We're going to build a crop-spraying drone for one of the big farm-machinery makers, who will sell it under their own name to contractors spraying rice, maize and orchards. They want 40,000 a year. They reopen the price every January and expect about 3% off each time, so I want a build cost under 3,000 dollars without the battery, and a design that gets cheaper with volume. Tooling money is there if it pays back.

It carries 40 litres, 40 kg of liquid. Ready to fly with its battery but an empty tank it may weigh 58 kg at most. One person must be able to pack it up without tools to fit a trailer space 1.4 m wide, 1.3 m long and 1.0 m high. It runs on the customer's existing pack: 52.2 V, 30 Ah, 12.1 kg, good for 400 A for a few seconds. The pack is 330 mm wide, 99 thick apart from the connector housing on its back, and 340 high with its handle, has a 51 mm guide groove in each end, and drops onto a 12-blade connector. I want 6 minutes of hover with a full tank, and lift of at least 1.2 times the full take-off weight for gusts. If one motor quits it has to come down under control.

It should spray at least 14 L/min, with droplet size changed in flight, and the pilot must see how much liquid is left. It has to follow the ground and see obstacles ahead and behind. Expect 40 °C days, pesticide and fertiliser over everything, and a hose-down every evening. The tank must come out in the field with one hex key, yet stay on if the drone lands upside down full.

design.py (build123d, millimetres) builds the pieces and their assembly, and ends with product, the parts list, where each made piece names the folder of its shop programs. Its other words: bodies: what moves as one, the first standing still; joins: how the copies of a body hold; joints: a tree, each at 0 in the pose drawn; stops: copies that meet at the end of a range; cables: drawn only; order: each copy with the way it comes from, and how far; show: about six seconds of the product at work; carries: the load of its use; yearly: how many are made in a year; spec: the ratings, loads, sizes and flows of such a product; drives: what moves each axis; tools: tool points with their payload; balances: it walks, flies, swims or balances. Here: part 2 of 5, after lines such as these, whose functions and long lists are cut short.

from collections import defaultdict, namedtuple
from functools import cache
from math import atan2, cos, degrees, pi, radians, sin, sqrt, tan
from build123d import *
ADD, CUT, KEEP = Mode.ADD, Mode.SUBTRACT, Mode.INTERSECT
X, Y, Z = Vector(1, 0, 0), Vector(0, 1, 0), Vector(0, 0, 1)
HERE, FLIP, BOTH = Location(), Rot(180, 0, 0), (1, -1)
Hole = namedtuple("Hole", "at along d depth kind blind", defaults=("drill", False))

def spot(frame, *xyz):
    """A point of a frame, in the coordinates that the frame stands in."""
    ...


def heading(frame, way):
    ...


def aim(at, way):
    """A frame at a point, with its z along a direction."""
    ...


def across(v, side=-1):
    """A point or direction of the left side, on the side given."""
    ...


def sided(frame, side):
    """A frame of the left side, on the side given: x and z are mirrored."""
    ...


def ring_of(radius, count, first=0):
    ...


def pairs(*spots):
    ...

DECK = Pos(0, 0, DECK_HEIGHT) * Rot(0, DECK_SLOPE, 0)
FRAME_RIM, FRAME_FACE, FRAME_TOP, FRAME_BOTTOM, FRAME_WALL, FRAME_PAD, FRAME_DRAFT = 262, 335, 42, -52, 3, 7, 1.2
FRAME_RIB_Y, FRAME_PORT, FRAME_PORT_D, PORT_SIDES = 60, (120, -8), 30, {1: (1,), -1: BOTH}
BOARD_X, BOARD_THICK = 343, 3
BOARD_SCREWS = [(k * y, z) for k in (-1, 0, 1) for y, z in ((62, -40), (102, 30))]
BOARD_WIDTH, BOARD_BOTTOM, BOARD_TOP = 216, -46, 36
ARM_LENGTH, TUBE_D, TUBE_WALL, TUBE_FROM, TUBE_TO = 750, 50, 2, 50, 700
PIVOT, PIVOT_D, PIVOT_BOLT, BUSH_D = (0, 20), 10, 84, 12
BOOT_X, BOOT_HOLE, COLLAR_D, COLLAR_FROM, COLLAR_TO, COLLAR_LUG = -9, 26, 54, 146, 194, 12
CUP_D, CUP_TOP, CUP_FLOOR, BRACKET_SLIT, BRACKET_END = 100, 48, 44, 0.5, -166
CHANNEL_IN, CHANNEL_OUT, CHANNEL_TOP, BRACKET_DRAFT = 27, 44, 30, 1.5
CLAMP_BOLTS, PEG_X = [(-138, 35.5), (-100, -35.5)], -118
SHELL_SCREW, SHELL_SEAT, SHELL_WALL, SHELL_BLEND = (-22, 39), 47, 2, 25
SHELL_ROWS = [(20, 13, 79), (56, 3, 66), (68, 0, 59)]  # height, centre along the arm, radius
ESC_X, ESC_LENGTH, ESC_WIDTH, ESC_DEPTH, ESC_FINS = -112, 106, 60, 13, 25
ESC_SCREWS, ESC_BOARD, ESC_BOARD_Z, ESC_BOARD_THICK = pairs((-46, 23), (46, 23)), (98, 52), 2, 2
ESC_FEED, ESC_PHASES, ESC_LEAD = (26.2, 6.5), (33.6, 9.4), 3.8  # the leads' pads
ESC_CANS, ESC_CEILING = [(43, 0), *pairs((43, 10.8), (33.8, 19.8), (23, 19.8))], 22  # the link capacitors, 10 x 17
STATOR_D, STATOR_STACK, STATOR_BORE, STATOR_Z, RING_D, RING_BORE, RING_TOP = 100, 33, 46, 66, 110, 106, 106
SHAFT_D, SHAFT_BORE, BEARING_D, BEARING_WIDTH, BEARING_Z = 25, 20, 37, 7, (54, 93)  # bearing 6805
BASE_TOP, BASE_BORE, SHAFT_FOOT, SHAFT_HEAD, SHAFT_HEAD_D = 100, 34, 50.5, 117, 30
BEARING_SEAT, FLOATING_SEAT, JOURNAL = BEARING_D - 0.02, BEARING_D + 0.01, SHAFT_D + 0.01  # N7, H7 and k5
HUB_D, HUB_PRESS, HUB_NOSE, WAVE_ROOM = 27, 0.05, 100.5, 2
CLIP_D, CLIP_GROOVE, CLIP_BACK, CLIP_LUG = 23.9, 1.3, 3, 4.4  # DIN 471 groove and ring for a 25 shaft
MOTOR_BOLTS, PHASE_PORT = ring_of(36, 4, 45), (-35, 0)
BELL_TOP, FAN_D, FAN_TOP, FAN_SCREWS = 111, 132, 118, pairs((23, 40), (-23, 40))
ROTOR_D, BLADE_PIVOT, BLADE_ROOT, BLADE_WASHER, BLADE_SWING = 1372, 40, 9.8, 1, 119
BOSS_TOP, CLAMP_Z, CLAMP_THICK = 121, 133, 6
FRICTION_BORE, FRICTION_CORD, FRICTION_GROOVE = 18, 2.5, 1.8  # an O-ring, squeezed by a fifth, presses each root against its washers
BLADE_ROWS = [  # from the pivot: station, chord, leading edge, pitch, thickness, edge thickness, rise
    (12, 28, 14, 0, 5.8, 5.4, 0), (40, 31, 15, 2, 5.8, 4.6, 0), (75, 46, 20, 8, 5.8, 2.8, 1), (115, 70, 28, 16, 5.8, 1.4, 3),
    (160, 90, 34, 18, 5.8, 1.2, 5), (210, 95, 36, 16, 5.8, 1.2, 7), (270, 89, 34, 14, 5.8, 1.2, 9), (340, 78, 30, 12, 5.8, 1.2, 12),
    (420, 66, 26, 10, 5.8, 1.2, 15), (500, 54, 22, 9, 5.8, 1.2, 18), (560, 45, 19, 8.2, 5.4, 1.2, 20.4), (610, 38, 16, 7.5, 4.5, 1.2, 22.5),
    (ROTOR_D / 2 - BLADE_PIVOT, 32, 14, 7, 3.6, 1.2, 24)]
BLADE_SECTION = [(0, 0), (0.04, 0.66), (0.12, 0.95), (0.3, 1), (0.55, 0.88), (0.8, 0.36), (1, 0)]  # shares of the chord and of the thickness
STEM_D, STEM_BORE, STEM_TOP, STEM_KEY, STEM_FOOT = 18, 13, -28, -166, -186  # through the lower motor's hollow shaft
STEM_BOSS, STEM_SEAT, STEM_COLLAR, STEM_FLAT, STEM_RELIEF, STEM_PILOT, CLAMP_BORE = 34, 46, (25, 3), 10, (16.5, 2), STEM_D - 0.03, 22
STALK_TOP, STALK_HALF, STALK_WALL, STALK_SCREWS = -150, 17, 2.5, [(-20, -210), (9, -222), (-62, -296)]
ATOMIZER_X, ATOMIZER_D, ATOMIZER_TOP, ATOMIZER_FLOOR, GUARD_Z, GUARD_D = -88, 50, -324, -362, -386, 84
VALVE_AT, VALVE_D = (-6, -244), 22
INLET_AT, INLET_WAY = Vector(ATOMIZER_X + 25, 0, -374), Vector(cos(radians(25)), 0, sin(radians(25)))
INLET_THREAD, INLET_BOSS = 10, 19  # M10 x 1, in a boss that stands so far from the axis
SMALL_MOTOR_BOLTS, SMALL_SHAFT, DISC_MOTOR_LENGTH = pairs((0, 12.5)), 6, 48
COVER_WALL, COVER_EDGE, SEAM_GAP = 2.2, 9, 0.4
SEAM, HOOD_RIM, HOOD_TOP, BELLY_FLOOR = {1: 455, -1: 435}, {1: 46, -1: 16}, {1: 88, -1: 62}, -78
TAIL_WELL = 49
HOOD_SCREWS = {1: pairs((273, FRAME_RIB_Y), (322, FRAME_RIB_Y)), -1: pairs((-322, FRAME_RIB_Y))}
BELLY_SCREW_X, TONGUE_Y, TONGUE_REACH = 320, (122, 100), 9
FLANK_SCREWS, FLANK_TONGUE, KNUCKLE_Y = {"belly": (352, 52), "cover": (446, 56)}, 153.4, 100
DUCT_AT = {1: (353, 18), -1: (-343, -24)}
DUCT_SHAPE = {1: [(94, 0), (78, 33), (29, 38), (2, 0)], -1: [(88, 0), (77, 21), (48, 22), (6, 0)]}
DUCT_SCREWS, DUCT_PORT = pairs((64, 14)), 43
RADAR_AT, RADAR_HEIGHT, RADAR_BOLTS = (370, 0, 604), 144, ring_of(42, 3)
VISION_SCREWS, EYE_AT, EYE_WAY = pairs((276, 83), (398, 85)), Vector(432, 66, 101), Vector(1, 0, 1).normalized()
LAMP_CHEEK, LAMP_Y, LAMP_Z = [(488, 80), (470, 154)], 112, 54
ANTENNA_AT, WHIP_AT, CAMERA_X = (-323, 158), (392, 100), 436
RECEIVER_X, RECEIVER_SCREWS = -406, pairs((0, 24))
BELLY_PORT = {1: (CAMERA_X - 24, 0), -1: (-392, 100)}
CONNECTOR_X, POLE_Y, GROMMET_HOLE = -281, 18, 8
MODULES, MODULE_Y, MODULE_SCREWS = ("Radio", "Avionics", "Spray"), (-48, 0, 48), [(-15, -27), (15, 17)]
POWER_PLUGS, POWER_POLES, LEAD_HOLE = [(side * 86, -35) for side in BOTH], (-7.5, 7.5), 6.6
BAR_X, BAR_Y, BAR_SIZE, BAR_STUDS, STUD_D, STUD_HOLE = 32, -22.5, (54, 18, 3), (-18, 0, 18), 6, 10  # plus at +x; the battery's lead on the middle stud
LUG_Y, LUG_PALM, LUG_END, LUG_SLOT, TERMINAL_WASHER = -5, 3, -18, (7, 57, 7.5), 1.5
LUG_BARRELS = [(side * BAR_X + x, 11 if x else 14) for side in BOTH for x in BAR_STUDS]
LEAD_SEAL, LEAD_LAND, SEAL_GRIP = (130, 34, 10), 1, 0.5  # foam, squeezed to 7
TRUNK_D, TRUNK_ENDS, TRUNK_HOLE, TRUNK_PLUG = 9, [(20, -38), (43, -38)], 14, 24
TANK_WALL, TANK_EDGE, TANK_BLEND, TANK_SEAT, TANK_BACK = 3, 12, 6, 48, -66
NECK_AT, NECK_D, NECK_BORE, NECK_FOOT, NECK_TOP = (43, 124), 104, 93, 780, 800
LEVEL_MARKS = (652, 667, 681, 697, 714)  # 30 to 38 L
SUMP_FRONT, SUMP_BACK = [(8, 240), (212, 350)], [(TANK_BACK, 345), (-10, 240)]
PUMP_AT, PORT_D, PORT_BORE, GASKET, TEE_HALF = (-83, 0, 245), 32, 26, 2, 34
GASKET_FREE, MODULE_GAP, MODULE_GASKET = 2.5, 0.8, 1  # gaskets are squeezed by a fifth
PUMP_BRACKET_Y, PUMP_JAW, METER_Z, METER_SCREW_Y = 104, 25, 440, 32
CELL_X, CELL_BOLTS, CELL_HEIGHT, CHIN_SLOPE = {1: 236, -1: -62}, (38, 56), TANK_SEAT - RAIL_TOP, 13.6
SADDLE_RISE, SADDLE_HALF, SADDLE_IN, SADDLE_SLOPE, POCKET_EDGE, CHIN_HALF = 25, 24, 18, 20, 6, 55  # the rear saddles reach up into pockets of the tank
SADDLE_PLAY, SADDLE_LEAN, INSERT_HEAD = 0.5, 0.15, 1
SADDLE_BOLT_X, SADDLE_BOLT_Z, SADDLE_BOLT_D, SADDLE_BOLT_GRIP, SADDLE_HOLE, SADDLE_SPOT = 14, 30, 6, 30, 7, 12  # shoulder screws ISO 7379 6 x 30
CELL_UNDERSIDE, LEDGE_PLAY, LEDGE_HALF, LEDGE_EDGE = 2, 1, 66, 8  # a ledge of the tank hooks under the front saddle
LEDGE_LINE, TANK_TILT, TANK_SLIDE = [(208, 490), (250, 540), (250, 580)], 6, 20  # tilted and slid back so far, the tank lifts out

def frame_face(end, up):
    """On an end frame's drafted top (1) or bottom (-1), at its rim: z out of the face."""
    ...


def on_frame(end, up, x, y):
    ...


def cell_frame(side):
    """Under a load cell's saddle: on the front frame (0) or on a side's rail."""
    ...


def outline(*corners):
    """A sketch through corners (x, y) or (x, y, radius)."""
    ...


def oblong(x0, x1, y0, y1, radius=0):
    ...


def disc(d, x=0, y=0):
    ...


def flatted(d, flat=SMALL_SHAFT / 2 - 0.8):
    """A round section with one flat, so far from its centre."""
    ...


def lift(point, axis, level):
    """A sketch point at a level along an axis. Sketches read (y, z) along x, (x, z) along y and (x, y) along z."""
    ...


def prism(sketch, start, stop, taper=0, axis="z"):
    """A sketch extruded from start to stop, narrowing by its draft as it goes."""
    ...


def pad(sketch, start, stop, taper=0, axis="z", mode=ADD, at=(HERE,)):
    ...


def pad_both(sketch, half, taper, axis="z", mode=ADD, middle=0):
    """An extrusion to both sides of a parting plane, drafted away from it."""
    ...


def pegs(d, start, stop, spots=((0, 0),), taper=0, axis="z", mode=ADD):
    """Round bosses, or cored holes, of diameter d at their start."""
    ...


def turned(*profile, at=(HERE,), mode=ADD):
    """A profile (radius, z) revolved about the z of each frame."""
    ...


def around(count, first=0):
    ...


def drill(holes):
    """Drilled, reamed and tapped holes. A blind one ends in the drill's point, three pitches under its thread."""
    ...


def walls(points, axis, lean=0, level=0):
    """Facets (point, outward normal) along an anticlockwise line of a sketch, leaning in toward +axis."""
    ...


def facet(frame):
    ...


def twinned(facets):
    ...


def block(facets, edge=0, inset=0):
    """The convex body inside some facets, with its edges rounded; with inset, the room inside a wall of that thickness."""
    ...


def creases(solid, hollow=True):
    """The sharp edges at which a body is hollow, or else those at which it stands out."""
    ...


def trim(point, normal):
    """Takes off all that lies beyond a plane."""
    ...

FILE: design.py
def boot_line(inset):
    r = BOOT_HOLE / 2 - inset
    lip = [(r - 0.35, -8)] if inset else [(r + 0.1, -8), (r + 0.8, -6.4), (r + 0.8, -6.05), (r + 0.1, -6.05)]
    return [*lip, (r + 0.3 - inset / 4, 0)] + [(r + 2.5 * (k % 2), 0.5 + 2.5 * k) for k in range(1, 17)]


def make_root_boot():
    with BuildPart() as boot:
        turned(*boot_line(0), *boot_line(1.6)[::-1])
    return boot.part


# ================================================================ Pods

def esc_frame(side):
    """On the bracket's flank: x along the arm, z outward."""
    return Pos(ESC_X, side * CHANNEL_OUT, 0) * Rot(-90 * side, 0, 0)


def bracket_holes(stem=False):
    holes = [Hole((x, y, CHANNEL_TOP), -Z, 5.5, CHANNEL_TOP) for x, y in CLAMP_BOLTS]
    holes += [Hole((x, -y, BRACKET_SLIT), Z, 5, 13, "tap", True) for x, y in CLAMP_BOLTS]
    holes += [Hole((ESC_X + x, side * CHANNEL_OUT, z), Y * -side, 3, 9, "tap", True) for x, z in ESC_SCREWS if z > 0 for side in BOTH]
    holes += [Hole((SHELL_SCREW[0], side * SHELL_SEAT, SHELL_SCREW[1]), Y * -side, 4, 11, "tap") for side in BOTH]
    return holes + [Hole((0, 0, CUP_TOP), -Z, STEM_D, CUP_TOP - STEM_BOSS, "ream")] * stem


@cache
def bracket_casting():
    """Half of the clamp on the tube: a saddle between two vented channels, and a cup that carries one motor."""
    lanes = [Pos(0, side * (CHANNEL_IN + CHANNEL_OUT) / 2, 0) for side in BOTH]
    half = (CHANNEL_OUT - CHANNEL_IN) / 2
    bosses = [(x, side * y) for x, y in CLAMP_BOLTS for side in BOTH]
    with BuildPart() as room:
        pad(oblong(BRACKET_END + 2.5, -26, 2.2 - half, half - 2.2, 2), 0, CHANNEL_TOP - 2.2, BRACKET_DRAFT, at=lanes)
        pad(oblong(-4, 4, -50, 50), CHANNEL_TOP, 19, 3, mode=CUT, at=[Pos(ESC_X + 46, 0, 0)])
        pad(oblong(-12, 4, -50, 50), CHANNEL_TOP, 19, 3, mode=CUT, at=[Pos(ESC_X - 46, 0, 0)])
        pad(oblong(-4.8, 4.8, -9, 9), CHANNEL_TOP, -1, 1, mode=CUT, at=[Pos(*b) for b in bosses])
    with BuildPart() as bracket:
        pegs(CUP_D, 0, CUP_TOP, taper=BRACKET_DRAFT)
        pad(oblong(BRACKET_END, -20, -half, half, 2), 0, CHANNEL_TOP, BRACKET_DRAFT, at=lanes)
        pad(oblong(BRACKET_END + 0.5, -40, -30, 30), 0, 16, BRACKET_DRAFT)
        pad(oblong(BRACKET_END - 0.5, BRACKET_END + 2, -8, 8), 0, 5, 0.55, at=lanes)  # the gate's land
        turned((0, BRACKET_END + 1), (TUBE_D / 2 + 2.5, BRACKET_END + 2), (TUBE_D / 2 + 2.5, -36), (0, -36), at=[Rot(0, 90, 0)])
        pad(oblong(SHELL_SCREW[0] - 6, SHELL_SCREW[0] + 6, -SHELL_SEAT - 0.6, SHELL_SEAT + 0.6, 2), 0, 45, 0.9)
        add(room.part, mode=CUT)
        pegs(CUP_D - 5, 0, CUP_FLOOR, taper=BRACKET_DRAFT, mode=CUT)
        pad(disc(TUBE_D), BRACKET_END - 1, -30, axis="x", mode=CUT)
        pegs(7.8, TUBE_D / 2 + 1, TUBE_D / 2 - 3, [(PEG_X, 0)], 3)  # keys the tube
        pegs(29, CUP_FLOOR, STEM_BOSS, taper=3)
        gusset = prism(oblong(13, 28, -1.6, 1.6), CUP_FLOOR, 35, 2) & block([((13, 0, 35), (0.62, 0, -1))])
        add([turn * gusset for turn in around(8, 22.5)])
        pilot = BEARING_Z[0] - 0.1  # centres the motor, and shuts its fixed bearing in; the circlip's lugs turn inside it
        turned((BASE_BORE / 2 - 0.4, CUP_TOP), (BEARING_D / 2 - 0.05, CUP_TOP), (BEARING_D / 2 - 0.3, pilot), (BASE_BORE / 2, pilot))
        pegs(STEM_D - 0.8, CUP_TOP, 30, taper=2, mode=CUT)
        pad(flatted(STEM_COLLAR[0] + 0.4, STEM_FLAT + 0.1), STEM_SEAT, CUP_TOP, -3, mode=CUT)
        pegs(5.8, CUP_TOP, 40, MOTOR_BOLTS, 2, mode=CUT)
        pegs(16, CUP_TOP, CUP_FLOOR - 0.5, ring_of(-PHASE_PORT[0], 4), 3, mode=CUT)
        pad(oblong(-91, -69, 1, 12), 0, 15, 3, mode=CUT, at=[lanes[0], lanes[1] * Pos(0, -13, 0)])
        pad(oblong(-2.6, 2.6, -5, 5, 2.4), CHANNEL_TOP, CHANNEL_TOP - 3, 3, mode=CUT, at=[lane * Pos(x, 0, 0) for lane in lanes for x in (-91, -82, -73)])
        pad(oblong(-5, 5, -5, 5, 2), CHANNEL_TOP, CHANNEL_TOP - 4, 4, mode=CUT, at=[lane * Pos(ESC_X - 45.5, 0, 0) for lane in lanes])
        trim(Z * BRACKET_SLIT, -Z)
    return bracket.part


def make_motor_bracket(stem=False):
    with BuildPart() as bracket:
        add(bracket_casting())
        drill(bracket_holes(stem))
    return bracket.part


def make_stem_bracket():
    return make_motor_bracket(stem=True)


def make_pod_shell():
    """Half of the barrel round the bracket; the same piece serves both sides."""
    def barrel(wall):
        rows = [(-z, x, r) for z, x, r in SHELL_ROWS[::-1]] + SHELL_ROWS
        solid = Solid.make_loft([(Pos(x, 0, z) * Rot(0, 0, -90) * disc(2 * (r - wall))).outer_wire() for z, x, r in rows], ruled=True)
        return solid.fillet(SHELL_BLEND - wall, [edge for edge in solid.edges() if edge.is_closed and abs(edge.center().Z) < SHELL_ROWS[0][0] + 1])

    wells = pairs(SHELL_SCREW)
    with BuildPart() as shell:
        add(barrel(0))
        add(barrel(SHELL_WALL * 1.1) - [prism(disc(13, *w), SHELL_SEAT, 90, -1, "y") for w in wells], mode=CUT)
        pegs(9.5, SHELL_SEAT + 2, 90, wells, -1, "y", CUT)
        pegs(4.5, SHELL_SEAT - 1, SHELL_SEAT + 3, wells, 0, "y", CUT)
        pad(oblong(-100, -30, -CHANNEL_TOP - 1.4, CHANNEL_TOP + 1.4), 0, CHANNEL_OUT + 1, 1, "y", CUT)
        trim(Y * 0.2, -Y)
        for way in BOTH:
            trim(Z * way * SHELL_ROWS[-1][0], (0, 0.012, way))
    return shell.part


def make_controller_case():
    x, y = ESC_LENGTH / 2, ESC_WIDTH / 2
    with BuildPart() as case:
        pad(oblong(-x, x, -y, y, 5), -1, ESC_DEPTH, 2)
        humps = [oblong(37, 48.8, -16.6, 16.6, 4), *[oblong(17.2, 39.6, side * 14, side * 25.6, 4) for side in BOTH]]  # over the capacitors
        for hump in humps:
            pad(Face(hump.outer_wire().offset_2d(2)), ESC_CEILING + 1.8, ESC_DEPTH, -3)
        for reach, fins in ((y - 1, range(9)), (9, range(9, 13))):
            pad(oblong(-1.2, 1.2, -reach, reach), ESC_DEPTH, ESC_FINS, 2, at=[Pos(-34 + 5.3 * k, 0, 0) for k in fins])
        notched = [(41.5, y - 2.2, 1), (41.5, 18.5, 3), (x - 2.2, 18.5, 1)]
        right = notched + [(a, -b, r) for a, b, r in notched[::-1]]
        pad(outline(*right, *[(-a, b, r) for a, b, r in right[::-1]]), -1, ESC_DEPTH - 2, 2, mode=CUT)
        for hump in humps:
            pad(hump, ESC_CEILING, ESC_DEPTH - 2, -3, mode=CUT)
        pad(oblong(-3, 3, -2.2, 2.2), ESC_DEPTH - 1, ESC_BOARD_Z + ESC_BOARD_THICK, 2, at=[Pos(*p) for p in pairs((-34, 26), (12, 26))])
        pegs(3.9, ESC_DEPTH, -2, ESC_SCREWS, 1.2, mode=CUT)
        pad(oblong(-49, -43, -11, 11, 2), ESC_DEPTH, ESC_DEPTH - 3, 3, mode=CUT)
        pad(outline((0, 0), (-40, -40 * tan(radians(BRACKET_DRAFT))), (0, -10), (40, -40 * tan(radians(BRACKET_DRAFT)))), -60, 60, axis="x", mode=CUT)
    return case.part


def controller_outline():
    x, y = (size / 2 for size in ESC_BOARD)
    right = [(40, y), (40, 17), (x, 17), (x, -17), (40, -17), (40, -y)]
    return right + [(-a, b) for a, b in right[::-1]]


def make_controller_board():
    with BuildPart() as board:
        pad(outline(*[(x, y, 1) for x, y in controller_outline()]), 0, ESC_BOARD_THICK)
        pegs(ESC_LEAD, 0, ESC_BOARD_THICK, [*pairs(ESC_FEED, ESC_PHASES), (ESC_PHASES[0], 0)], mode=CUT)
    return board.part


def make_lamp_lens():
    screws = ESC_SCREWS[:2]
    with BuildPart() as lens:
        pad(oblong(-52.5, -38, -29, 29, 4), 0, 2.5, 2)
        pad(oblong(-52, -39, -18, 18, 3), 2.5, 7.5, 6)
        pad(oblong(-50.2, -40.8, -16.2, 16.2, 1.5), 0, 5.5, 6, mode=CUT)
        pegs(3.3, 0, 3, screws, mode=CUT)
    return lens.part


MOTOR_BASE_HOLES = [Hole((x, y, CUP_TOP), Z, 5, 10, "tap") for x, y in MOTOR_BOLTS]


def make_motor_base(cast=False):
    """Carries the stator outside; inside, one bearing is fixed and the other floats on a wave washer"""
    seat, free, outer, (low, high) = BEARING_SEAT / 2, FLOATING_SEAT / 2, (STATOR_BORE - 0.04) / 2, BEARING_Z
    with BuildPart() as base:
        turned((16.6, CUP_TOP - 0.5), (46, CUP_TOP - 0.5), (45.7, 58), (43.5, 58), (43.2, 51.5), (25.5, 51.5), (25, STATOR_Z + 0.5), (24.1, STATOR_Z + 0.5), (23.5, BASE_TOP + 0.5), (15.6, BASE_TOP + 0.5))
        pegs(11, 51, 58, MOTOR_BOLTS, 3)
        pegs(3.8, 58, CUP_TOP - 1, MOTOR_BOLTS, 2, mode=CUT)
        pegs(14.5, CUP_TOP - 1, 52, ring_of(-PHASE_PORT[0], 4), 3, mode=CUT)
        if not cast:
            trim(Z * CUP_TOP, -Z)
            trim(Z * BASE_TOP, Z)
            turned((outer, STATOR_Z), (30, STATOR_Z), (30, BASE_TOP), (outer - 0.5, BASE_TOP), (outer, BASE_TOP - 0.5), mode=CUT)
            turned((0, CUP_TOP), (seat + 0.5, CUP_TOP), (seat, CUP_TOP + 0.5), (seat, low + BEARING_WIDTH), (BASE_BORE / 2, low + BEARING_WIDTH), (BASE_BORE / 2, high - WAVE_ROOM),
                   (free, high - WAVE_ROOM), (free, BASE_TOP - 0.5), (free + 0.5, BASE_TOP), (0, BASE_TOP), mode=CUT)
            drill(MOTOR_BASE_HOLES)
    return base.part


BLADE_BOLTS = ring_of(BLADE_PIVOT, 2)
BELL_HOLES = [*[Hole((x, y, BOSS_TOP), -Z, 8, BOSS_TOP - RING_TOP, "tap") for x, y in BLADE_BOLTS], *[Hole((x, y, BELL_TOP), -Z, 3, BELL_TOP - RING_TOP, "tap") for x, y in FAN_SCREWS]]


def make_motor_bell(cast=False):
    """A spoked wheel between shaft and magnet ring, with the two bosses that the blades turn on."""
    spigot = (RING_BORE - 0.06) / 2
    with BuildPart() as bell:
        turned((13, HUB_NOSE - 0.5), (15.2, HUB_NOSE - 0.5), (15.4, 102), (18, 102), (20.5, RING_TOP), (20, CLAMP_Z), (16.5, CLAMP_Z), (16, SHAFT_HEAD), (12.6, SHAFT_HEAD))
        turned((50.2, 102), (spigot + 0.4, 102), (spigot + 0.5, RING_TOP - 0.5), (RING_D / 2, RING_TOP - 0.5), (RING_D / 2, RING_TOP), (RING_D / 2 - 0.15, BELL_TOP), (50.2, BELL_TOP), (50, RING_TOP))
        pad(oblong(18, 52, -4.5, 4.5), RING_TOP, BELL_TOP, 3, at=around(6))
        pegs(19, RING_TOP, BOSS_TOP, BLADE_BOLTS, 2)
        pegs(6, BOSS_TOP, RING_TOP, BLADE_BOLTS, 1.5, mode=CUT)
        if not cast:
            trim(Z * HUB_NOSE, -Z)
            turned((0, HUB_NOSE), (HUB_D / 2 + 0.3, HUB_NOSE), (HUB_D / 2, HUB_NOSE + 0.3), (HUB_D / 2, 120), (0, 120), mode=CUT)
            turned((spigot - 0.4, 102), (spigot - 0.4, 101), (60, 101), (60, RING_TOP), (spigot, RING_TOP), (spigot, 102.4), mode=CUT)
            drill(BELL_HOLES)
    return bell.part


def make_motor_shaft():
    """The bell's seat is larger than the journals, which pass it untouched; its shoulder and the groove set the bearings' stack."""
    r, hub, bore, groove = JOURNAL / 2, (HUB_D + HUB_PRESS) / 2, SHAFT_BORE / 2, BEARING_Z[0]
    with BuildPart() as shaft:
        turned((bore, SHAFT_FOOT), (r - 0.5, SHAFT_FOOT), (r, SHAFT_FOOT + 0.5), (r, BASE_TOP), (hub - 0.3, BASE_TOP), (hub, BASE_TOP + 1), (hub, SHAFT_HEAD),
               (SHAFT_HEAD_D / 2, SHAFT_HEAD), (SHAFT_HEAD_D / 2, SHAFT_HEAD + 2), (bore, SHAFT_HEAD + 2))
        turned((CLIP_D / 2, groove - CLIP_GROOVE), (r + 1, groove - CLIP_GROOVE), (r + 1, groove), (CLIP_D / 2, groove), mode=CUT)
    return shaft.part


def make_fan_cover():
    """Keeps spray out of the motor; the vanes under its rim draw air through the windings."""
    r = FAN_D / 2
    with BuildPart() as fan:
        turned((21, FAN_TOP - 2), (56, FAN_TOP - 2), (r, FAN_TOP - 3), (r - 0.3, FAN_TOP - 1), (56, FAN_TOP), (21.1, FAN_TOP))
        pad(oblong(51, r - 0.6, -0.8, 0.8), FAN_TOP - 1.5, BELL_TOP, 1, at=around(20, 9))
        pegs(7, FAN_TOP - 1, BELL_TOP, FAN_SCREWS, 1)
        pegs(3.3, FAN_TOP, BELL_TOP, FAN_SCREWS, mode=CUT)
        pegs(19.5, FAN_TOP, FAN_TOP - 3, BLADE_BOLTS, 1, mode=CUT)
    return fan.part


def clamp_holes(stem=False):
    return [Hole((x, y, CLAMP_Z), Z, 8.2, CLAMP_THICK) for x, y in BLADE_BOLTS] + [Hole((0, 0, CLAMP_Z), Z, CLAMP_BORE, 11)] * stem


def make_blade_clamp(stem=False, cast=False):
    waist = [(BLADE_PIVOT + 14, 13, 12), (24, 14, 14), (13, 26, 18)]
    quarter = waist + [(-x, y, r) for x, y, r in waist[::-1]]
    with BuildPart() as clamp:
        pad(outline(*quarter, *[(x, -y, r) for x, y, r in quarter[::-1]]), CLAMP_Z - 1, CLAMP_Z + CLAMP_THICK, 5)
        fillet(clamp.edges().group_by(Axis.Z)[-1], 2)
        turned((0, CLAMP_Z + 2), (20, CLAMP_Z + 2), (18, CLAMP_Z + 11, 2), (0, CLAMP_Z + 11))
        turned((0, CLAMP_Z - 1), (15, CLAMP_Z - 1), (13, CLAMP_Z + 6, 3), (0, CLAMP_Z + 6), mode=CUT)
        if not cast:
            trim(Z * CLAMP_Z, -Z)
            drill(clamp_holes(stem))
    return clamp.part


def make_bored_blade_clamp():
    return make_blade_clamp(stem=True)


def blade_line(row, skin):
    """Points from the leading to the trailing edge: on the back (1), the camber line (0) or the face (-1)."""
    station, chord, lead, pitch, thick, edge, rise = row
    points = []
    for t, share in BLADE_SECTION:
        along = lead - t * chord
        height = chord * min(pitch, 10) * 0.016 * t * (1 - t) + skin * (edge + (thick - edge) * share) / 2
        points.append(Vector(station, along * cos(radians(pitch)), rise + along * sin(radians(pitch)) + height))
    return points


def blade_curve(points):
    return Edge.make_spline(points, parameters=[0, 0.06, 0.15, 0.33, 0.57, 0.81, 1])


@cache
def make_ccw_blade():
    """Turns anticlockwise seen from above. Its full, solid section puts flutter at about 2,400 rpm when moist; the peak torque reaches 2,070."""
    sections = []
    for row in BLADE_ROWS:
        back, face = blade_line(row, 1), blade_line(row, -1)
        sections.append(Face(Wire([blade_curve(back), Edge.make_line(back[-1], face[-1]), blade_curve(face), Edge.make_line(face[0], back[0])])))
    with BuildSketch() as groove:
        add(outline((-12.2, -12.2, 12), (16, -12.2), (16, 12.2), (-12.2, 12.2, 12)))
        Circle(FRICTION_BORE / 2, mode=CUT)
    with BuildPart() as blade:
        loft(sections)
        pad_both(outline((-15, -15, 14.5), (15, -15, 2), (15, 15, 2), (-15, 15, 14.5)), BLADE_ROOT / 2, 1)
        pegs(BUSH_D + 0.2, -BLADE_ROOT, BLADE_ROOT, mode=CUT)
        pad(groove.face(), BLADE_ROOT / 2, BLADE_ROOT / 2 - FRICTION_GROOVE, 2, mode=CUT, at=[HERE, FLIP])
    return blade.part


def make_cw_blade():
    return mirror(make_ccw_blade(), Plane.XZ)


def ring(bore, outside, height):
    with BuildPart() as piece:
        turned((bore / 2, 0), (outside / 2, 0), (outside / 2, height), (bore / 2, height))
    return piece.part


def make_blade_washer():
    return ring(BUSH_D + 0.2, 28, BLADE_WASHER)


# ================================================================ Atomizers

STEM_HOLES = [Hole((0, STEM_D / 2, STEM_KEY), -Y, 4, STEM_D)]


def make_stalk_stem():
    """A nut draws its collar into the bracket's seat, where the flat sets the crank's direction; the pilot above the collar centres it."""
    r, bore, pilot, neck, land = STEM_D / 2, STEM_BORE / 2, STEM_PILOT / 2, STEM_RELIEF[0] / 2, -STEM_BOSS - STEM_RELIEF[1]
    with BuildPart() as stem:
        turned((0, STEM_FOOT), (r, STEM_FOOT), (r, -STEM_SEAT), (pilot, -STEM_SEAT), (pilot, land), (neck, land), (neck, -STEM_BOSS), (r, -STEM_BOSS), (r, STEM_TOP - 0.7), (r - 0.7, STEM_TOP), (0, STEM_TOP))
        pad(flatted(STEM_COLLAR[0], STEM_FLAT), -STEM_SEAT, -STEM_SEAT - STEM_COLLAR[1])
        turned((0, STEM_FOOT), (bore + 0.6, STEM_FOOT), (bore, STEM_FOOT + 1), (bore, STEM_TOP), (0, STEM_TOP), mode=CUT)
        drill(STEM_HOLES)
    return stem.part


STALK_SEAT = ATOMIZER_D / 2 + STALK_WALL + 1
STALK_HOLES = [Hole((ATOMIZER_X, STALK_SEAT, ATOMIZER_TOP - 9), -Y, 3.2, 4.5)]


@cache
def stalk_half(hole, cast=False):
    """Half of the cranked stalk. It clamps the stem above, the valve in its belly and the atomizer below."""
    def form(wall):
        crank = walls([(-14, -182), (-96, -304), (-84, -321), (-52, -321), (18, -238), (21, -190), (-14, -182)], "y", 2)
        neck = outline((0, STALK_TOP - wall), (17 - wall, STALK_TOP - 0.5 - wall), (17 - wall, -196), (0, -198))
        cap = outline((0, -306 - wall), (16 - wall / 2, -308 - wall), (ATOMIZER_D / 2 + STALK_WALL - wall, -320 - wall / 2), (ATOMIZER_D / 2 + STALK_WALL - wall, -341 - wall), (0, -341.6 - wall))
        rounds = [Pos(x, 0, 0) * Rot(0, 0, -90) * Solid.revolve(Plane.XZ.location * shape, 360, Axis.Z) for x, shape in ((0, neck), (ATOMIZER_X, cap))]
        return [block([*crank, (Y * (STALK_HALF + 1), Y), (-Y * 20, -Y)], 5, wall), *rounds]

    with BuildPart() as half:
        add(form(0))
        add(form(STALK_WALL), mode=CUT)
        turned((0, -1.4), (15.5, -1.1), (15.5, 1.1), (0, 1.4), at=[Pos(0, 0, STEM_FOOT + 5) * Rot(0, 0, -90)])
        pegs(7.5, STALK_HALF, -1, STALK_SCREWS, 0.7, "y")
        pegs(7, STALK_SEAT - 2, STALK_SEAT, [(ATOMIZER_X, ATOMIZER_TOP - 9)], 5, "y")
        pegs(STEM_D, STALK_TOP + 1, STEM_FOOT, mode=CUT)
        pegs(4.1, STALK_HALF - 1, STEM_BORE / 2, [(0, STEM_KEY)], 0.7, "y")  # keys the stem
        pegs(VALVE_D, VALVE_AT[1], VALVE_AT[1] - 40, [(VALVE_AT[0], 0)], mode=CUT)
        trim(Y * 0.2, -Y)
        pegs(hole, 0, STALK_HALF + 2 if hole > 3 else 12, STALK_SCREWS, 0, "y", CUT)
        if not cast:
            drill(STALK_HOLES)
    return half.part


def make_stalk_front():
    return stalk_half(3.2)


def make_stalk_back():
    return mirror(stalk_half(2.4), Plane.XZ)


ATOMIZER_HOLES = [*[Hole((0, side * ATOMIZER_D / 2, ATOMIZER_TOP - 9), Y * -side, 2.3, 7) for side in BOTH], Hole(INLET_AT - X * ATOMIZER_X + INLET_WAY * 3, -INLET_WAY, INLET_THREAD, 12.5, "tap")]


def make_atomizer_housing(cast=False):
    """The motor's heat sink: its floor leads the heat to the wall, which the liquid and the downwash cool."""
    r, guard = ATOMIZER_D / 2, GUARD_D / 2
    with BuildPart() as housing:
        turned((r - 0.15, ATOMIZER_TOP), (r + 0.4, GUARD_Z), (guard - 0.3, GUARD_Z - 3, 2), (guard, GUARD_Z - 9), (guard - 2, GUARD_Z - 9), (guard - 2.3, GUARD_Z - 5.2),
               (r, GUARD_Z - 2.7), (r - 1, GUARD_Z - 7), (r - 2.1, GUARD_Z - 7),  # a lip drops the liquid on the inner disc
               (r - 2.6, ATOMIZER_FLOOR - 3, 0.8), (4.5, ATOMIZER_FLOOR - 3), (4.5, ATOMIZER_FLOOR), (r - 3.2, ATOMIZER_FLOOR, 0.8), (r - 2.2, ATOMIZER_TOP))
        pad(oblong(-3.8, 3.8, 18.2, r - 1), ATOMIZER_FLOOR, ATOMIZER_TOP - 4, 1.5, at=around(2))  # for the stalk's screws
        pad(oblong(INLET_BOSS, r - 1.2, -7.5, 7.5, 1), ATOMIZER_FLOOR - 3, GUARD_Z + 1.5, 1.5)
        pad(oblong(guard - 1.5, guard + 0.05, -4.5, 4.5), GUARD_Z - 9, GUARD_Z - 4.8, 0.55)  # the gate's land
        pegs(3.3, ATOMIZER_FLOOR, ATOMIZER_FLOOR - 3, SMALL_MOTOR_BOLTS, mode=CUT)
        if not cast:
            drill(ATOMIZER_HOLES)
    return housing.part


def make_inner_disc():
    """Takes the liquid from the housing's lip and flings it along its ribs."""
    with BuildPart() as spinner:
        turned((0, 0), (30, 0), (29.9, 1.8), (5.7, 1.8), (5.5, 5), (0, 5))
        pad(oblong(12, 29, -0.6, 0.6), 1.5, 4, 2, at=around(16))
        pad(flatted(SMALL_SHAFT + 0.05), 0, 5, mode=CUT)
    return spinner.part


def make_outer_disc():
    """Its crown of teeth breaks up what leaves the inner disc."""
    with BuildPart() as spinner:
        pegs(76, -2, 0, taper=2)
        pad(oblong(33.5, 36.5, -0.9, 0.9), -0.5, 5, 2, at=around(30))
        pad(flatted(SMALL_SHAFT + 0.05), -2, 0, mode=CUT)
    return spinner.part


# ================================================================ Nose and tail

def slope(a, b, c):
    """The facet through three points of the left side, facing outward."""
    a, b, c = Vector(a), Vector(b), Vector(c)
    normal = (b - a).cross(c - a).normalized()
    return a, normal if normal.Y > 0 else -normal


def hood_facets(end):
    top = HOOD_TOP[end]
    if end > 0:
        flanks = walls([(455, 157), (300, 201), (190, 201)], "z", 5, 46)
        return [(Z * top, Z), *twinned([*flanks, slope((190, 200, 54), (300, 200, 54), (300, 166, top)), slope((455, 155, 68), (455, 139, top), (300, 178, top))])]
    flanks = walls([(-262, 160), (-296, 192), (-400, 194), (-435, 184)], "z", 5, 16)
    return [*walls([(-262, top), (-352, top), (-435, 40)], "y"), *twinned([*flanks, slope((-345, 190, 58), (-435, 182, 20), (-435, 160, 40))])]


def belly_side(end):
    return walls([(455, 153), (335, 150)], "z", -6, 18)[0] if end > 0 else walls([(-338, 140), (-435, 177)], "z", -6, -26)[0]


def belly_facets(end):
    chine = slope((335, 146, -40), (455, 146, -40), (455, 120, BELLY_FLOOR)) if end > 0 else slope((-338, 138, -54), (-435, 175, -54), (-435, 156, BELLY_FLOOR))
    return [(Z * BELLY_FLOOR, -Z), *twinned([belly_side(end), chine])]


def hood_level(end, x):
    """Height of the hood's top, clear of its shoulders."""
    return min(p.Z - n.X * (x - p.X) / n.Z for p, n in hood_facets(end) if abs(n.Y) < 1e-6)


def tongue_spots(end, up):
    """The nose cover's upper tongues lie in its flanks instead."""
    return [] if end > 0 and up > 0 else pairs((end * (SEAM[end] - TONGUE_REACH), TONGUE_Y[up < 0]))

def flank_frame(into, side):
    """On the nose hood's flank, over a screw into the belly or the cover: z outward."""
    (point, normal), (x, z) = hood_facets(1)[1], FLANK_SCREWS[into]
    y = point.Y - (normal.X * (x - point.X) + normal.Z * (z - point.Z)) / normal.Y
    return sided(Plane((x, y, z), normal.cross(Z), normal).location, side)


def flank_holes(intos, d, depth):
    return [Hole(f.position, heading(f, -Z), d, depth) for f in (flank_frame(into, side) for into in intos for side in BOTH)]


NOSE_HOOD_HOLES = flank_holes(FLANK_SCREWS, 3.2, 7)


def hood_wells(end, top):
    """Screw wells that stand on the end frame."""
    wells = [prism(disc(15, *s), top - 1, FRAME_TOP - 3, 1) for s in HOOD_SCREWS[end]]
    add([well - block([facet(frame_face(end, 1))]) for well in wells])
    pegs(11, top + 3, FRAME_TOP + 2, HOOD_SCREWS[end], 1, mode=CUT)
    pegs(4.5, FRAME_TOP + 3, FRAME_TOP - 3, HOOD_SCREWS[end], mode=CUT)


def make_nose_hood(cast=False):
    facets = [*hood_facets(1), (-Z * 20, -Z), (X * 500, X), ((196, 0, 34), (-1, 0, 0.08))]
    top = HOOD_TOP[1]
    with BuildPart() as hood:
        add(block(facets, COVER_EDGE))
        add(block(facets, COVER_EDGE, COVER_WALL), mode=CUT)
        pad(outline((150, -40), (150, 33), (250, 33), (260, HOOD_RIM[1]), (520, HOOD_RIM[1]), (520, -40)), -220, 220, axis="y", mode=CUT)
        trim(X * SEAM[1], X)
        pad(outline((170, -172), (257, -80, 20), (257, 80, 20), (170, 172)), 20, 100, -1, mode=CUT)  # round the tank's prow
        hood_wells(1, top)
        pad(outline((300, -46, 8), (404, -46, 4), (404, -77, 4), (438, -77, 4), (438, 77, 4), (404, 77, 4), (404, 46, 4), (300, 46, 8)), top + 1, top - 3, 1, mode=CUT)
        pegs(6.5, top - 1, top - 9, VISION_SCREWS, 1)
        pegs(2.3, top, top - 9, VISION_SCREWS, mode=CUT)
        x, z = FLANK_SCREWS["cover"]
        lands = [prism(oblong(x - 4.2, x + 1.8, side * (FLANK_TONGUE + 0.15), side * 170), z - 3.5, top, -0.5) for side in BOTH]
        add([land & block(facets, COVER_EDGE, COVER_WALL / 2) for land in lands])
        if not cast:
            drill(NOSE_HOOD_HOLES)
    return hood.part


def make_tail_hood():
    facets = [*hood_facets(-1), (-Z * 20, -Z), (-X * 470, -X), ((-FRAME_RIM - 1, 0, 46), (1, 0, 0.3))]
    well = [*walls([(-440, 41), (-322, TAIL_WELL)], "y"), (Z * 120, Z), (-X * 230, X), (-X * 470, -X), *twinned([((-300, 76, TAIL_WELL), (-0.05, 1, -0.9))])]
    with BuildPart() as hood:
        add(block(facets, COVER_EDGE) - block(well, 4))
        add(block(facets, COVER_EDGE, COVER_WALL) - block(well, 4, -COVER_WALL), mode=CUT)
        pad(outline((-200, -40), (-200, 45), (-338, 45), (-352, HOOD_RIM[-1]), (-520, HOOD_RIM[-1]), (-520, -40)), -220, 220, axis="y", mode=CUT)
        trim(-X * SEAM[-1], -X)
        pad(oblong(CONNECTOR_X - 23, -230, -70, 70, 8), 30, 70, -1, mode=CUT)
        hood_wells(-1, TAIL_WELL)
        spots = tongue_spots(-1, 1)
        level = hood_level(-1, spots[0][0])
        pegs(8, level - 1.2, level - 4.5, spots, 2)
        pegs(6.4, level - 0.9, level + 3, spots, -2, mode=CUT)
        pegs(3.2, level, level - 6, spots, mode=CUT)
        for x, y in pairs(ANTENNA_AT):
            pegs(8, 55, 65, [(x, y)], mode=CUT)
            pegs(3.3, 55, 65, [(x - 14, y), (x + 14, y)], mode=CUT)
    return hood.part


def duct_frame(end, side=1):
    """On the belly's flank: x away from the hinge, z outward."""
    point, normal = belly_side(end)
    x, z = DUCT_AT[end]
    y = point.Y - (normal.X * (x - point.X) + normal.Z * (z - point.Z)) / normal.Y
    return sided(Plane((x, y, z), normal.cross(Z) * end, normal).location, side)


def belly_holes(end):
    ducts = [duct_frame(end, side) for side in BOTH]
    return [Hole(spot(f, x, y, 0), heading(f, -Z), d, COVER_WALL + 0.1) for f in ducts for x, y, d in [(DUCT_PORT, 0, 25), *[(x, y, 3.2) for x, y in DUCT_SCREWS]]] + flank_holes(["belly"] * (end > 0), 2.3, 11)


def belly(end, cast=False):
    rim = HOOD_RIM[end]
    facets = [*belly_facets(end), (Z * 100, Z), (X * end * 500, X * end), (X * end * 290, X * -end), ((end * 336, 0, FRAME_BOTTOM - 1), (-end, 0, -1.2))]
    screws = pairs((end * BELLY_SCREW_X, FRAME_RIB_Y))
    with BuildPart() as tub:
        add(block(facets, COVER_EDGE))
        add(block([*hood_facets(end), (Z * (rim - COVER_WALL), -Z), (X * end * (352 if end < 0 else 346), X * -end), (X * end * 470, X * end)]))  # ledge under the hood
        add(block(facets, COVER_EDGE, COVER_WALL), mode=CUT)
        trim(Z * rim, Z)
        trim(X * end * SEAM[end], X * end)
        trim(X * end * (FRAME_FACE + 0.5), X * -end)
        add(prism(oblong(end * 310, end * 338, -80, 80, 2), FRAME_BOTTOM + 1.6, FRAME_BOTTOM - 1.6, 1) - block([facet(frame_face(end, -1))]))
        pegs(4.5, FRAME_BOTTOM - 3, FRAME_BOTTOM + 3, screws, mode=CUT)
        pegs(8, BELLY_FLOOR + 1, BELLY_FLOOR + 3.6, tongue_spots(end, -1), 2)
        pegs(3.2, BELLY_FLOOR - 1, BELLY_FLOOR + 5, tongue_spots(end, -1), mode=CUT)
        pad(oblong(-1.5, 1.5, -11, 11, 1), BELLY_FLOOR - 1, BELLY_FLOOR + 3, mode=CUT, at=[Pos(end * 378, 30 * k, 0) for k in range(-2, 3)])  # drains
        pegs(GROMMET_HOLE, BELLY_FLOOR - 1, BELLY_FLOOR + 3, [BELLY_PORT[end]], mode=CUT)
        if end > 0:
            for side in BOTH:
                inside = flank_frame("belly", side) * Pos(0, 0, -COVER_WALL - 0.03)
                (x, y, z), out = inside.position, heading(inside, Z)
                add(Plane((x, y, 0), (out.X, out.Y, 0), Z).location * prism(oblong(-7.4, 3, -3.05, 3.05), rim - 1, z + 4, 1) & block([facet(inside)]))
            pegs(6.4, BELLY_FLOOR - 1, BELLY_FLOOR + 3, pairs(WHIP_AT), mode=CUT)
            pegs(3.3, BELLY_FLOOR - 1, BELLY_FLOOR + 3, pairs((CAMERA_X, 56)), mode=CUT)
        else:
            pegs(3.3, BELLY_FLOOR - 1, BELLY_FLOOR + 3, [(RECEIVER_X + x, y) for x, y in RECEIVER_SCREWS], mode=CUT)
        if not cast:
            drill(belly_holes(end))
    return tub.part


def make_nose_belly():
    return belly(1)


def make_tail_belly():
    return belly(-1)


def lamp_frame(side):
    point, normal = walls(LAMP_CHEEK, "z")[0]
    x = point.X - normal.Y * (LAMP_Y - point.Y) / normal.X
    return sided(Plane((x, LAMP_Y, LAMP_Z), Z.cross(normal), normal).location, side)


def tongue_level(end, up):
    return hood_level(end, tongue_spots(end, 1)[0][0]) - 4.5 if up > 0 else BELLY_FLOOR + 3.6


def end_cover_holes(end):
    holes = [Hole((x, y, tongue_level(end, up) + up * 0.1), Z * -up, 2.3, 7) for up in BOTH for x, y in tongue_spots(end, up)]
    holes += flank_holes(["cover"] * (end > 0), 2.3, 14)
    lamps = [lamp_frame(side) for side in BOTH if end > 0]
    return holes + [Hole(spot(f, x, 0, 0), heading(f, -Z), d, COVER_WALL + 0.1) for f in lamps for x, d in ((-16, 3.2), (0, 8), (16, 3.2))]


def end_cover(end, cast=False):
    """Closes hood and belly; four tongues reach in under their screws."""
    def drafted(point, normal):
        flat = Vector(0, normal.Y, normal.Z)
        run = end * SEAM[end] - point.X
        return point + X * run - flat * (run * normal.X / flat.length ** 2), flat + X * end * max(end * normal.X, 0.02)

    facets = [*[drafted(*f) for f in hood_facets(end) + belly_facets(end)], (X * end * 400, X * -end)]
    if end > 0:
        facets += [*walls([(472, BELLY_FLOOR), (488, 26), (488, 76), (462, 88)], "y"), *twinned(walls(LAMP_CHEEK, "z"))]
        scoop = [*walls([(492, 52), (472, 20), (461, -90)], "y"), (X * 560, X), (-Z * 120, -Z), *twinned([((472, 58, 0), (-0.8, 1, 0.12))])]
    else:
        facets += [*walls([(-437, 40), (-454, 20), (-454, -56), (-439, BELLY_FLOOR)], "y"), *twinned(walls([(-437, 184), (-454, 160)], "z"))]
    with BuildPart() as cover:
        skin, room = block(facets, COVER_EDGE), block(facets, COVER_EDGE, COVER_WALL)
        if end > 0:
            skin, room = skin - block(scoop, 5), room - block(scoop, 5, -COVER_WALL)
        tongues = [prism(oblong(y - 2.7, y + 2.7, tongue_level(end, up) - up * 5.8, tongue_level(end, up) - up * 0.05), x - end * 4, end * 500, -0.5, "x") for up in BOTH for x, y in tongue_spots(end, up)]
        add(skin)
        add(room, mode=CUT)
        trim(X * end * (SEAM[end] + SEAM_GAP), X * -end)
        ribs = [prism(oblong(y - 0.6, y + 0.6, -58, 22), -446, -460, -0.5, "x") for y in range(-120, 121, 48) if end < 0]
        add([piece & block(facets, COVER_EDGE, COVER_WALL / 2) for piece in tongues + ribs])
        for side in BOTH * (end > 0):
            x, _, z = spot(flank_frame("cover", side), 0, 0, -8)  # the middle of the screw's grip
            add(prism(oblong(side * (FLANK_TONGUE - 5.5), side * FLANK_TONGUE, z - 3.2, z + 3.2, 0.5), x - 5, 500, -0.5, "x") & block(facets, COVER_EDGE, COVER_WALL / 2))
            knuckle, start = oblong(side * KNUCKLE_Y - 16, side * KNUCKLE_Y + 16, BELLY_FLOOR - 10, BELLY_FLOOR + 2, 3), SEAM[end] + SEAM_GAP
            pad(knuckle, start, start + 14, 1, "x")
            pad(oblong(side * KNUCKLE_Y - 13.8, side * KNUCKLE_Y + 13.8, BELLY_FLOOR - 7.8, BELLY_FLOOR - 0.2, 1), start, start + 11.8, 1, "x", CUT)
        if not cast:
            drill(end_cover_holes(end))
    return cover.part


def make_nose_cover():
    return end_cover(1)


def make_tail_hatch():
    return end_cover(-1)


def duct(end):
    """Leads an arm's harness from the boot into the belly."""
    facets = [*walls(DUCT_SHAPE[end], "y"), (-Z * 20, -Z), *twinned([(Y * 24, (0, 1, 0.06))])]
    with BuildPart() as cowl:
        add(block(facets, 8))
        add(block(facets, 8, 2) - [prism(disc(6, *s), 0, 50, -0.6) for s in DUCT_SCREWS], mode=CUT)
        trim(Z * 0, -Z)
        pad(oblong(-10, DUCT_SHAPE[end][2][0] - 4, -19.5, 19.5, 4), -1, 50, -0.6, mode=CUT)
        pegs(2.4, 0, 9, DUCT_SCREWS, 0.6, mode=CUT)
    return cowl.part


def make_nose_duct():
    return duct(1)


def make_tail_duct():
    return duct(-1)


RADAR_SEAT = DECK.inverse() * Pos(*RADAR_AT)
VISION_HOLES = [*[Hole(across(EYE_AT, side), -EYE_WAY, 14, 3) for side in BOTH],
                *[Hole(spot(RADAR_SEAT, x, y, 0), heading(RADAR_SEAT, -Z), d, 3.1) for x, y, d in [(0, 0, 16), *[(x, y, 4.5) for x, y in RADAR_BOLTS]]]]


def make_vision_cover(cast=False):
    """The radar's level pedestal and the brows of the two cameras, on a plate that lies on the hood."""
    top = HOOD_TOP[1]
    brow = [(EYE_AT, EYE_WAY), ((420, 0, 114), (-0.05, 0, 1)), (X * 446, (1, 0, 0.05)), ((385, 0, 112), (-1, 0, 1)), (Z * 60, -Z), ((432, 79, 101), (-0.12, 1, 0.2)), ((432, 52, 101), (0.25, -1, 0.2))]
    ridge = [((268, 0, top + 3), (-0.015, 0, 1)), ((268, 0, top + 3), (-1, 0, 1)), (X * 410, X), (Z * 80, -Z), ((400, 78, top + 2), (0, 1, 0.6)), ((400, 69, top + 2), (0, -1, 0.6))]

    def form(wall):
        cone = outline((0, -1.4 * wall), (60 - wall, -1.4 * wall), (76 - wall, -50), (0, -50))
        brows = [block([(across(p, side), across(n, side)) for p, n in brow], 5, wall) for side in BOTH]
        return [RADAR_SEAT * Solid.revolve(Plane.XZ.location * cone, 360, Axis.Z), *brows]

    with BuildPart() as cover:
        pad(outline((261, -90, 6), (451, -93, 10), (451, 93, 10), (261, 90, 6)), top, top + 2, 2)
        for side in BOTH:  # each brow runs out backward as a low ridge
            add(block([(across(p, side), across(n, side)) for p, n in ridge], 2))
        add(form(0))
        add(form(COVER_WALL), mode=CUT)
        trim(Z * top, -Z)
        pegs(3.2, top, top + 3, VISION_SCREWS, mode=CUT)
        if not cast:
            drill(VISION_HOLES)
    return cover.part


CAMERA_HOLES = [Hole((0, side * 23, -30), Y * -side, 3.2, 4) for side in BOTH]


def make_camera_bracket(cast=False):
    with BuildPart() as bracket:
        pad(oblong(-12, 16, -68, 68, 6), 0, -10, 2)
        pad(oblong(-9.5, 13.5, -65.5, 65.5, 4), -10, -2.5, 2, mode=CUT)
        for side in BOTH:
            add(prism(oblong(-9, 9, side * 19, side * 23), -2, -38, 0.5) & prism(outline((-9, 0), (-6, -38, 5), (6, -38, 5), (9, 0)), -30, 30, axis="y"))
        pegs(6.5, -2, -10, pairs((0, 56)), 1)
        pegs(2.4, 0, -10, pairs((0, 56)), mode=CUT)
        if not cast:
            drill(CAMERA_HOLES)
    return bracket.part


def board_frame(end):
    """On the end frame's bosses: y up, z away from the tank."""
    return Plane((end * BOARD_X, 0, 0), Y * end, X * end).location


def board_holes(end):
    return [(y, z, 3.2) for y, z in BOARD_SCREWS] + [(y + a, b, 3.2) for y in MODULE_Y for a, b in MODULE_SCREWS if end > 0]


def body_board(end):
    leads = [(x + pole, y) for x, y in POWER_PLUGS for pole in POWER_POLES] + [(side * x, y) for x, y in TRUNK_ENDS for side in BOTH if end > 0]
    with BuildPart() as board:
        pad(oblong(-BOARD_WIDTH / 2, BOARD_WIDTH / 2, BOARD_BOTTOM, BOARD_TOP, 3), 0, BOARD_THICK)
        drill([Hole((x, y, 0), Z, d, BOARD_THICK) for x, y, d in board_holes(end)])
        pegs(LEAD_HOLE, 0, BOARD_THICK, leads, mode=CUT)
        if end < 0:
            near, far, half = LUG_SLOT
            pegs(STUD_HOLE, 0, BOARD_THICK, [(x, BAR_Y) for x, _ in LUG_BARRELS], mode=CUT)
            pad(oblong(near, far, -half, half, 5), 0, BOARD_THICK, mode=CUT, at=[Pos(0, LUG_Y) * turn for turn in around(2)])
    return board.part


def make_distribution_board():
    return body_board(1)


def make_power_board():
    return body_board(-1)


def make_bus_bar():
    """Soldered flat on the board. The lugs are clamped straight on it, with no laminate in the joint."""
    length, width, thick = BAR_SIZE
    with BuildPart() as bar:
        pad(oblong(-length / 2, length / 2, -width / 2, width / 2, 3), 0, thick)
        pegs(STUD_D, 0, thick, [(x, 0) for x in BAR_STUDS], mode=CUT)
    return bar.part


def make_terminal_boot():
    """Covers one bar with its lugs; its rim is bedded on the board in sealant"""
    half, low, high = BAR_X - 1, BAR_Y - 13, LUG_Y + 12
    with BuildPart() as boot:
        pad(oblong(-half, half, low, high, 5), 0, 21, 2)
        pad(oblong(2 - half, half - 2, low + 2, high - 2, 3), 0, 19, 2, mode=CUT)
    return boot.part


def make_lead_seal():
    """Closed-cell foam between frame and board, tight round the lugs' sleeved barrels"""
    length, width, thick = LEAD_SEAL
    with BuildPart() as seal:
        pad(oblong(-length / 2, length / 2, -width / 2, width / 2, 8), 0, thick)
        for x, d in LUG_BARRELS:
            pegs(d - SEAL_GRIP, 0, thick, [(x, 0)], mode=CUT)
    return seal.part


MODULE_FACE, MODULE_WINDOW = (-21, 21, -33, 23), (-16, 16, -21, 11)


def make_module_gasket():
    with BuildPart() as gasket:
        pad(oblong(*MODULE_FACE, 4), 0, MODULE_GASKET)
        pad(oblong(*MODULE_WINDOW, 3), 0, MODULE_GASKET, mode=CUT)
        pegs(3.4, 0, MODULE_GASKET, MODULE_SCREWS, mode=CUT)
    return gasket.part


# ================================================================ Tank and pumps

def sump_seats(side):
    """Where a pump bracket is screwed to the sump's two slopes: z out of the tank."""
    seats = []
    for line, share in ((SUMP_FRONT, 0.17), (SUMP_BACK, 0.36)):
        (x0, z0), (x1, z1) = line
        seats.append(aim((x0 + share * (x1 - x0), side * PUMP_BRACKET_Y, z0 + share * (z1 - z0)), walls(line, "y")[0][1]))
    return seats


def saddle_facets(side, play=0, end_play=0):
    """Top, flanks and inner end of a rear saddle, in its load cell's frame."""
    top, lean = CELL_HEIGHT + SADDLE_RISE, tan(radians(SADDLE_SLOPE))
    flanks = [(Vector(way * (SADDLE_HALF + play), 0, top), Vector(way, side * 0.03, lean)) for way in BOTH]
    return [(Z * top, Vector(0, side * 0.03, 1)), *flanks, (Vector(0, side * (SADDLE_IN + end_play), top), Vector(0, side, SADDLE_LEAN))]


def pocket_facets(side):
    """The tank's pocket round a rear saddle, with room for its inserts' heads."""
    return saddle_facets(side, SADDLE_PLAY, SADDLE_PLAY + INSERT_HEAD)


def pocket_seats(side):
    """Where a rear saddle's bolts enter the pocket's inner wall, in its load cell's frame: z out of the tank."""
    top, inward = pocket_facets(side)[-1]
    y = top.Y + side * SADDLE_LEAN * (top.Z - SADDLE_BOLT_Z)
    return [aim((way * SADDLE_BOLT_X, y, SADDLE_BOLT_Z), -inward) for way in BOTH]


def saddle_seats():
    return [cell_frame(side) * seat for side in BOTH for seat in pocket_seats(side)]


def tank_seats():
    return [*sump_seats(1), *sump_seats(-1), *[aim((TANK_BACK, side * METER_SCREW_Y, METER_Z), -X) for side in BOTH], *saddle_seats()]


TEE = Plane(PUMP_AT, -walls(SUMP_BACK, "y")[0][1], Y.cross(walls(SUMP_BACK, "y")[0][1])).location  # x square to the sump's back
TEE_REACH = (lift(SUMP_BACK[0], "y", 0) - TEE.position).dot(heading(TEE, X))


def outlet_seat():
    return TEE * aim(X * TEE_REACH, -X)


def tank_holes():
    outlet = Hole(outlet_seat().position, heading(outlet_seat(), -Z), 25, TANK_WALL + 0.5)
    return [outlet] + [Hole(f.position, heading(f, -Z), 9, TANK_WALL + 0.5) for f in tank_seats()]


@cache
def tank_form(wall=0):
    """The tank's outside, or the room inside a wall: shoulders over the rails, a sump between them, a ledge under the front saddle, and the neck."""
    chin = DECK * on_frame(1, 1, CELL_X[1], 0) * Pos(0, 0, CELL_HEIGHT) * Rot(0, -CHIN_SLOPE, 0) * FLIP
    shoulders = [*walls([(260, 580), (260, 668), (95, 765), (NECK_AT[0], 769), (-92, 766), (-140, 730), (-140, 640)], "y"), facet(DECK * Pos(0, 0, TANK_SEAT) * FLIP), facet(chin)]
    shoulders += twinned([*walls([(260, 74), (150, 198), (-100, 195), (-140, 158)], "z"), slope((95, 166, 766), (-92, 163, 766), (-92, 196, 722)), slope((260, 74, 668), (95, 166, 765), (150, 198, 690))])
    sump = [*walls([(TANK_BACK, 680), *SUMP_BACK, (SUMP_FRONT[0][0], 240.5)], "y"), *walls([*SUMP_FRONT, (228, 420), (228, 640), (TANK_BACK, 680)], "y")]
    sump += twinned([*walls([(228, 98), (190, 148), (-50, 146), (TANK_BACK, 130)], "z"), slope((140, 147, 348), (-50, 146, 352), (0, 120, 245))])
    grip = [(-X * 122, X), (-X * 200, -X), (Z * 820, Z), ((-122, 0, 690), (0.5, 0, -1)), *twinned([((-122, 52, 0), (0.7, 1, 0))])]
    ledge = [*walls(LEDGE_LINE, "y"), facet(cell_frame(0) * Pos(0, 0, CELL_UNDERSIDE - LEDGE_PLAY)), (X * LEDGE_LINE[0][0], -X), *twinned([((LEDGE_LINE[1][0], LEDGE_HALF, 0), (0.3, 1, 0))])]
    neck = NECK_BORE / 2 - wall
    with BuildPart() as form:
        add(block(sump, TANK_EDGE, wall))
        add(block(ledge, LEDGE_EDGE, wall))
        for side in BOTH:  # stiffening flutes
            for top, foot in (((150, 520), (84, 385)), ((64, 535), (36, 375)), ((-26, 550), (-6, 370))):
                a, b = (Vector(x, side * (168.4 + x / 120), z) for x, z in (top, foot))
                r, length = 26 + wall, (b - a).length
                turned((0, -r), (r, -r, r - 0.01), (r, length + r, r - 0.01), (0, length + r), at=[Plane(a, Y * side - (b - a).normalized() * (b - a).normalized().Y * side, b - a).location], mode=CUT)
        pockets = [cell_frame(side) * block([*pocket_facets(side), (Z * 5, -Z), (Y * side * -40, Y * -side)], 6, -wall) for side in BOTH]
        upper = block(shoulders, TANK_EDGE, wall) - pockets
        add(upper.fillet(POCKET_EDGE - wall, creases(upper, hollow=False)) - block(grip, 6, -wall))
        turned((0, 700), (69 - wall, 700), (66 - wall, NECK_FOOT - wall, 8 - wall), (neck, NECK_FOOT - wall), (neck, NECK_TOP + 40 + wall), (0, NECK_TOP + 40 + wall), at=[Pos(*NECK_AT)])
        fillet(creases(form.part), TANK_BLEND + wall)
        pad(oblong(-7 - wall / 3, 7 + wall / 3, -0.8 - wall / 3, 0.8 + wall / 3, 0.7), 200, 196.4 - wall, axis="y", mode=CUT, at=[Pos(42 - 9 * k, -0.1 * k, z) for k, z in enumerate(LEVEL_MARKS)])
    return form.part


def make_tank():
    with BuildPart() as tank:
        add(tank_form())
        add(tank_form(TANK_WALL), mode=CUT)
        trim(Z * NECK_TOP, Z)
        drill(tank_holes())
    return tank.part


def make_filler_neck():
    """Welded over the tank's mouth, as the spigot is to its outlet"""
    r, bore, height = NECK_D / 2, NECK_BORE / 2, NECK_TOP - NECK_FOOT
    with BuildPart() as neck:
        turned((bore + 0.2, TANK_BLEND), (bore + 4, 0.5), (r + 0.06, 0.5), (r - 0.18, height - 1), (r - 2.6, height), (bore, height))
    return neck.part


OUTLET = TEE * aim(X * (TEE_HALF + GASKET), -X)
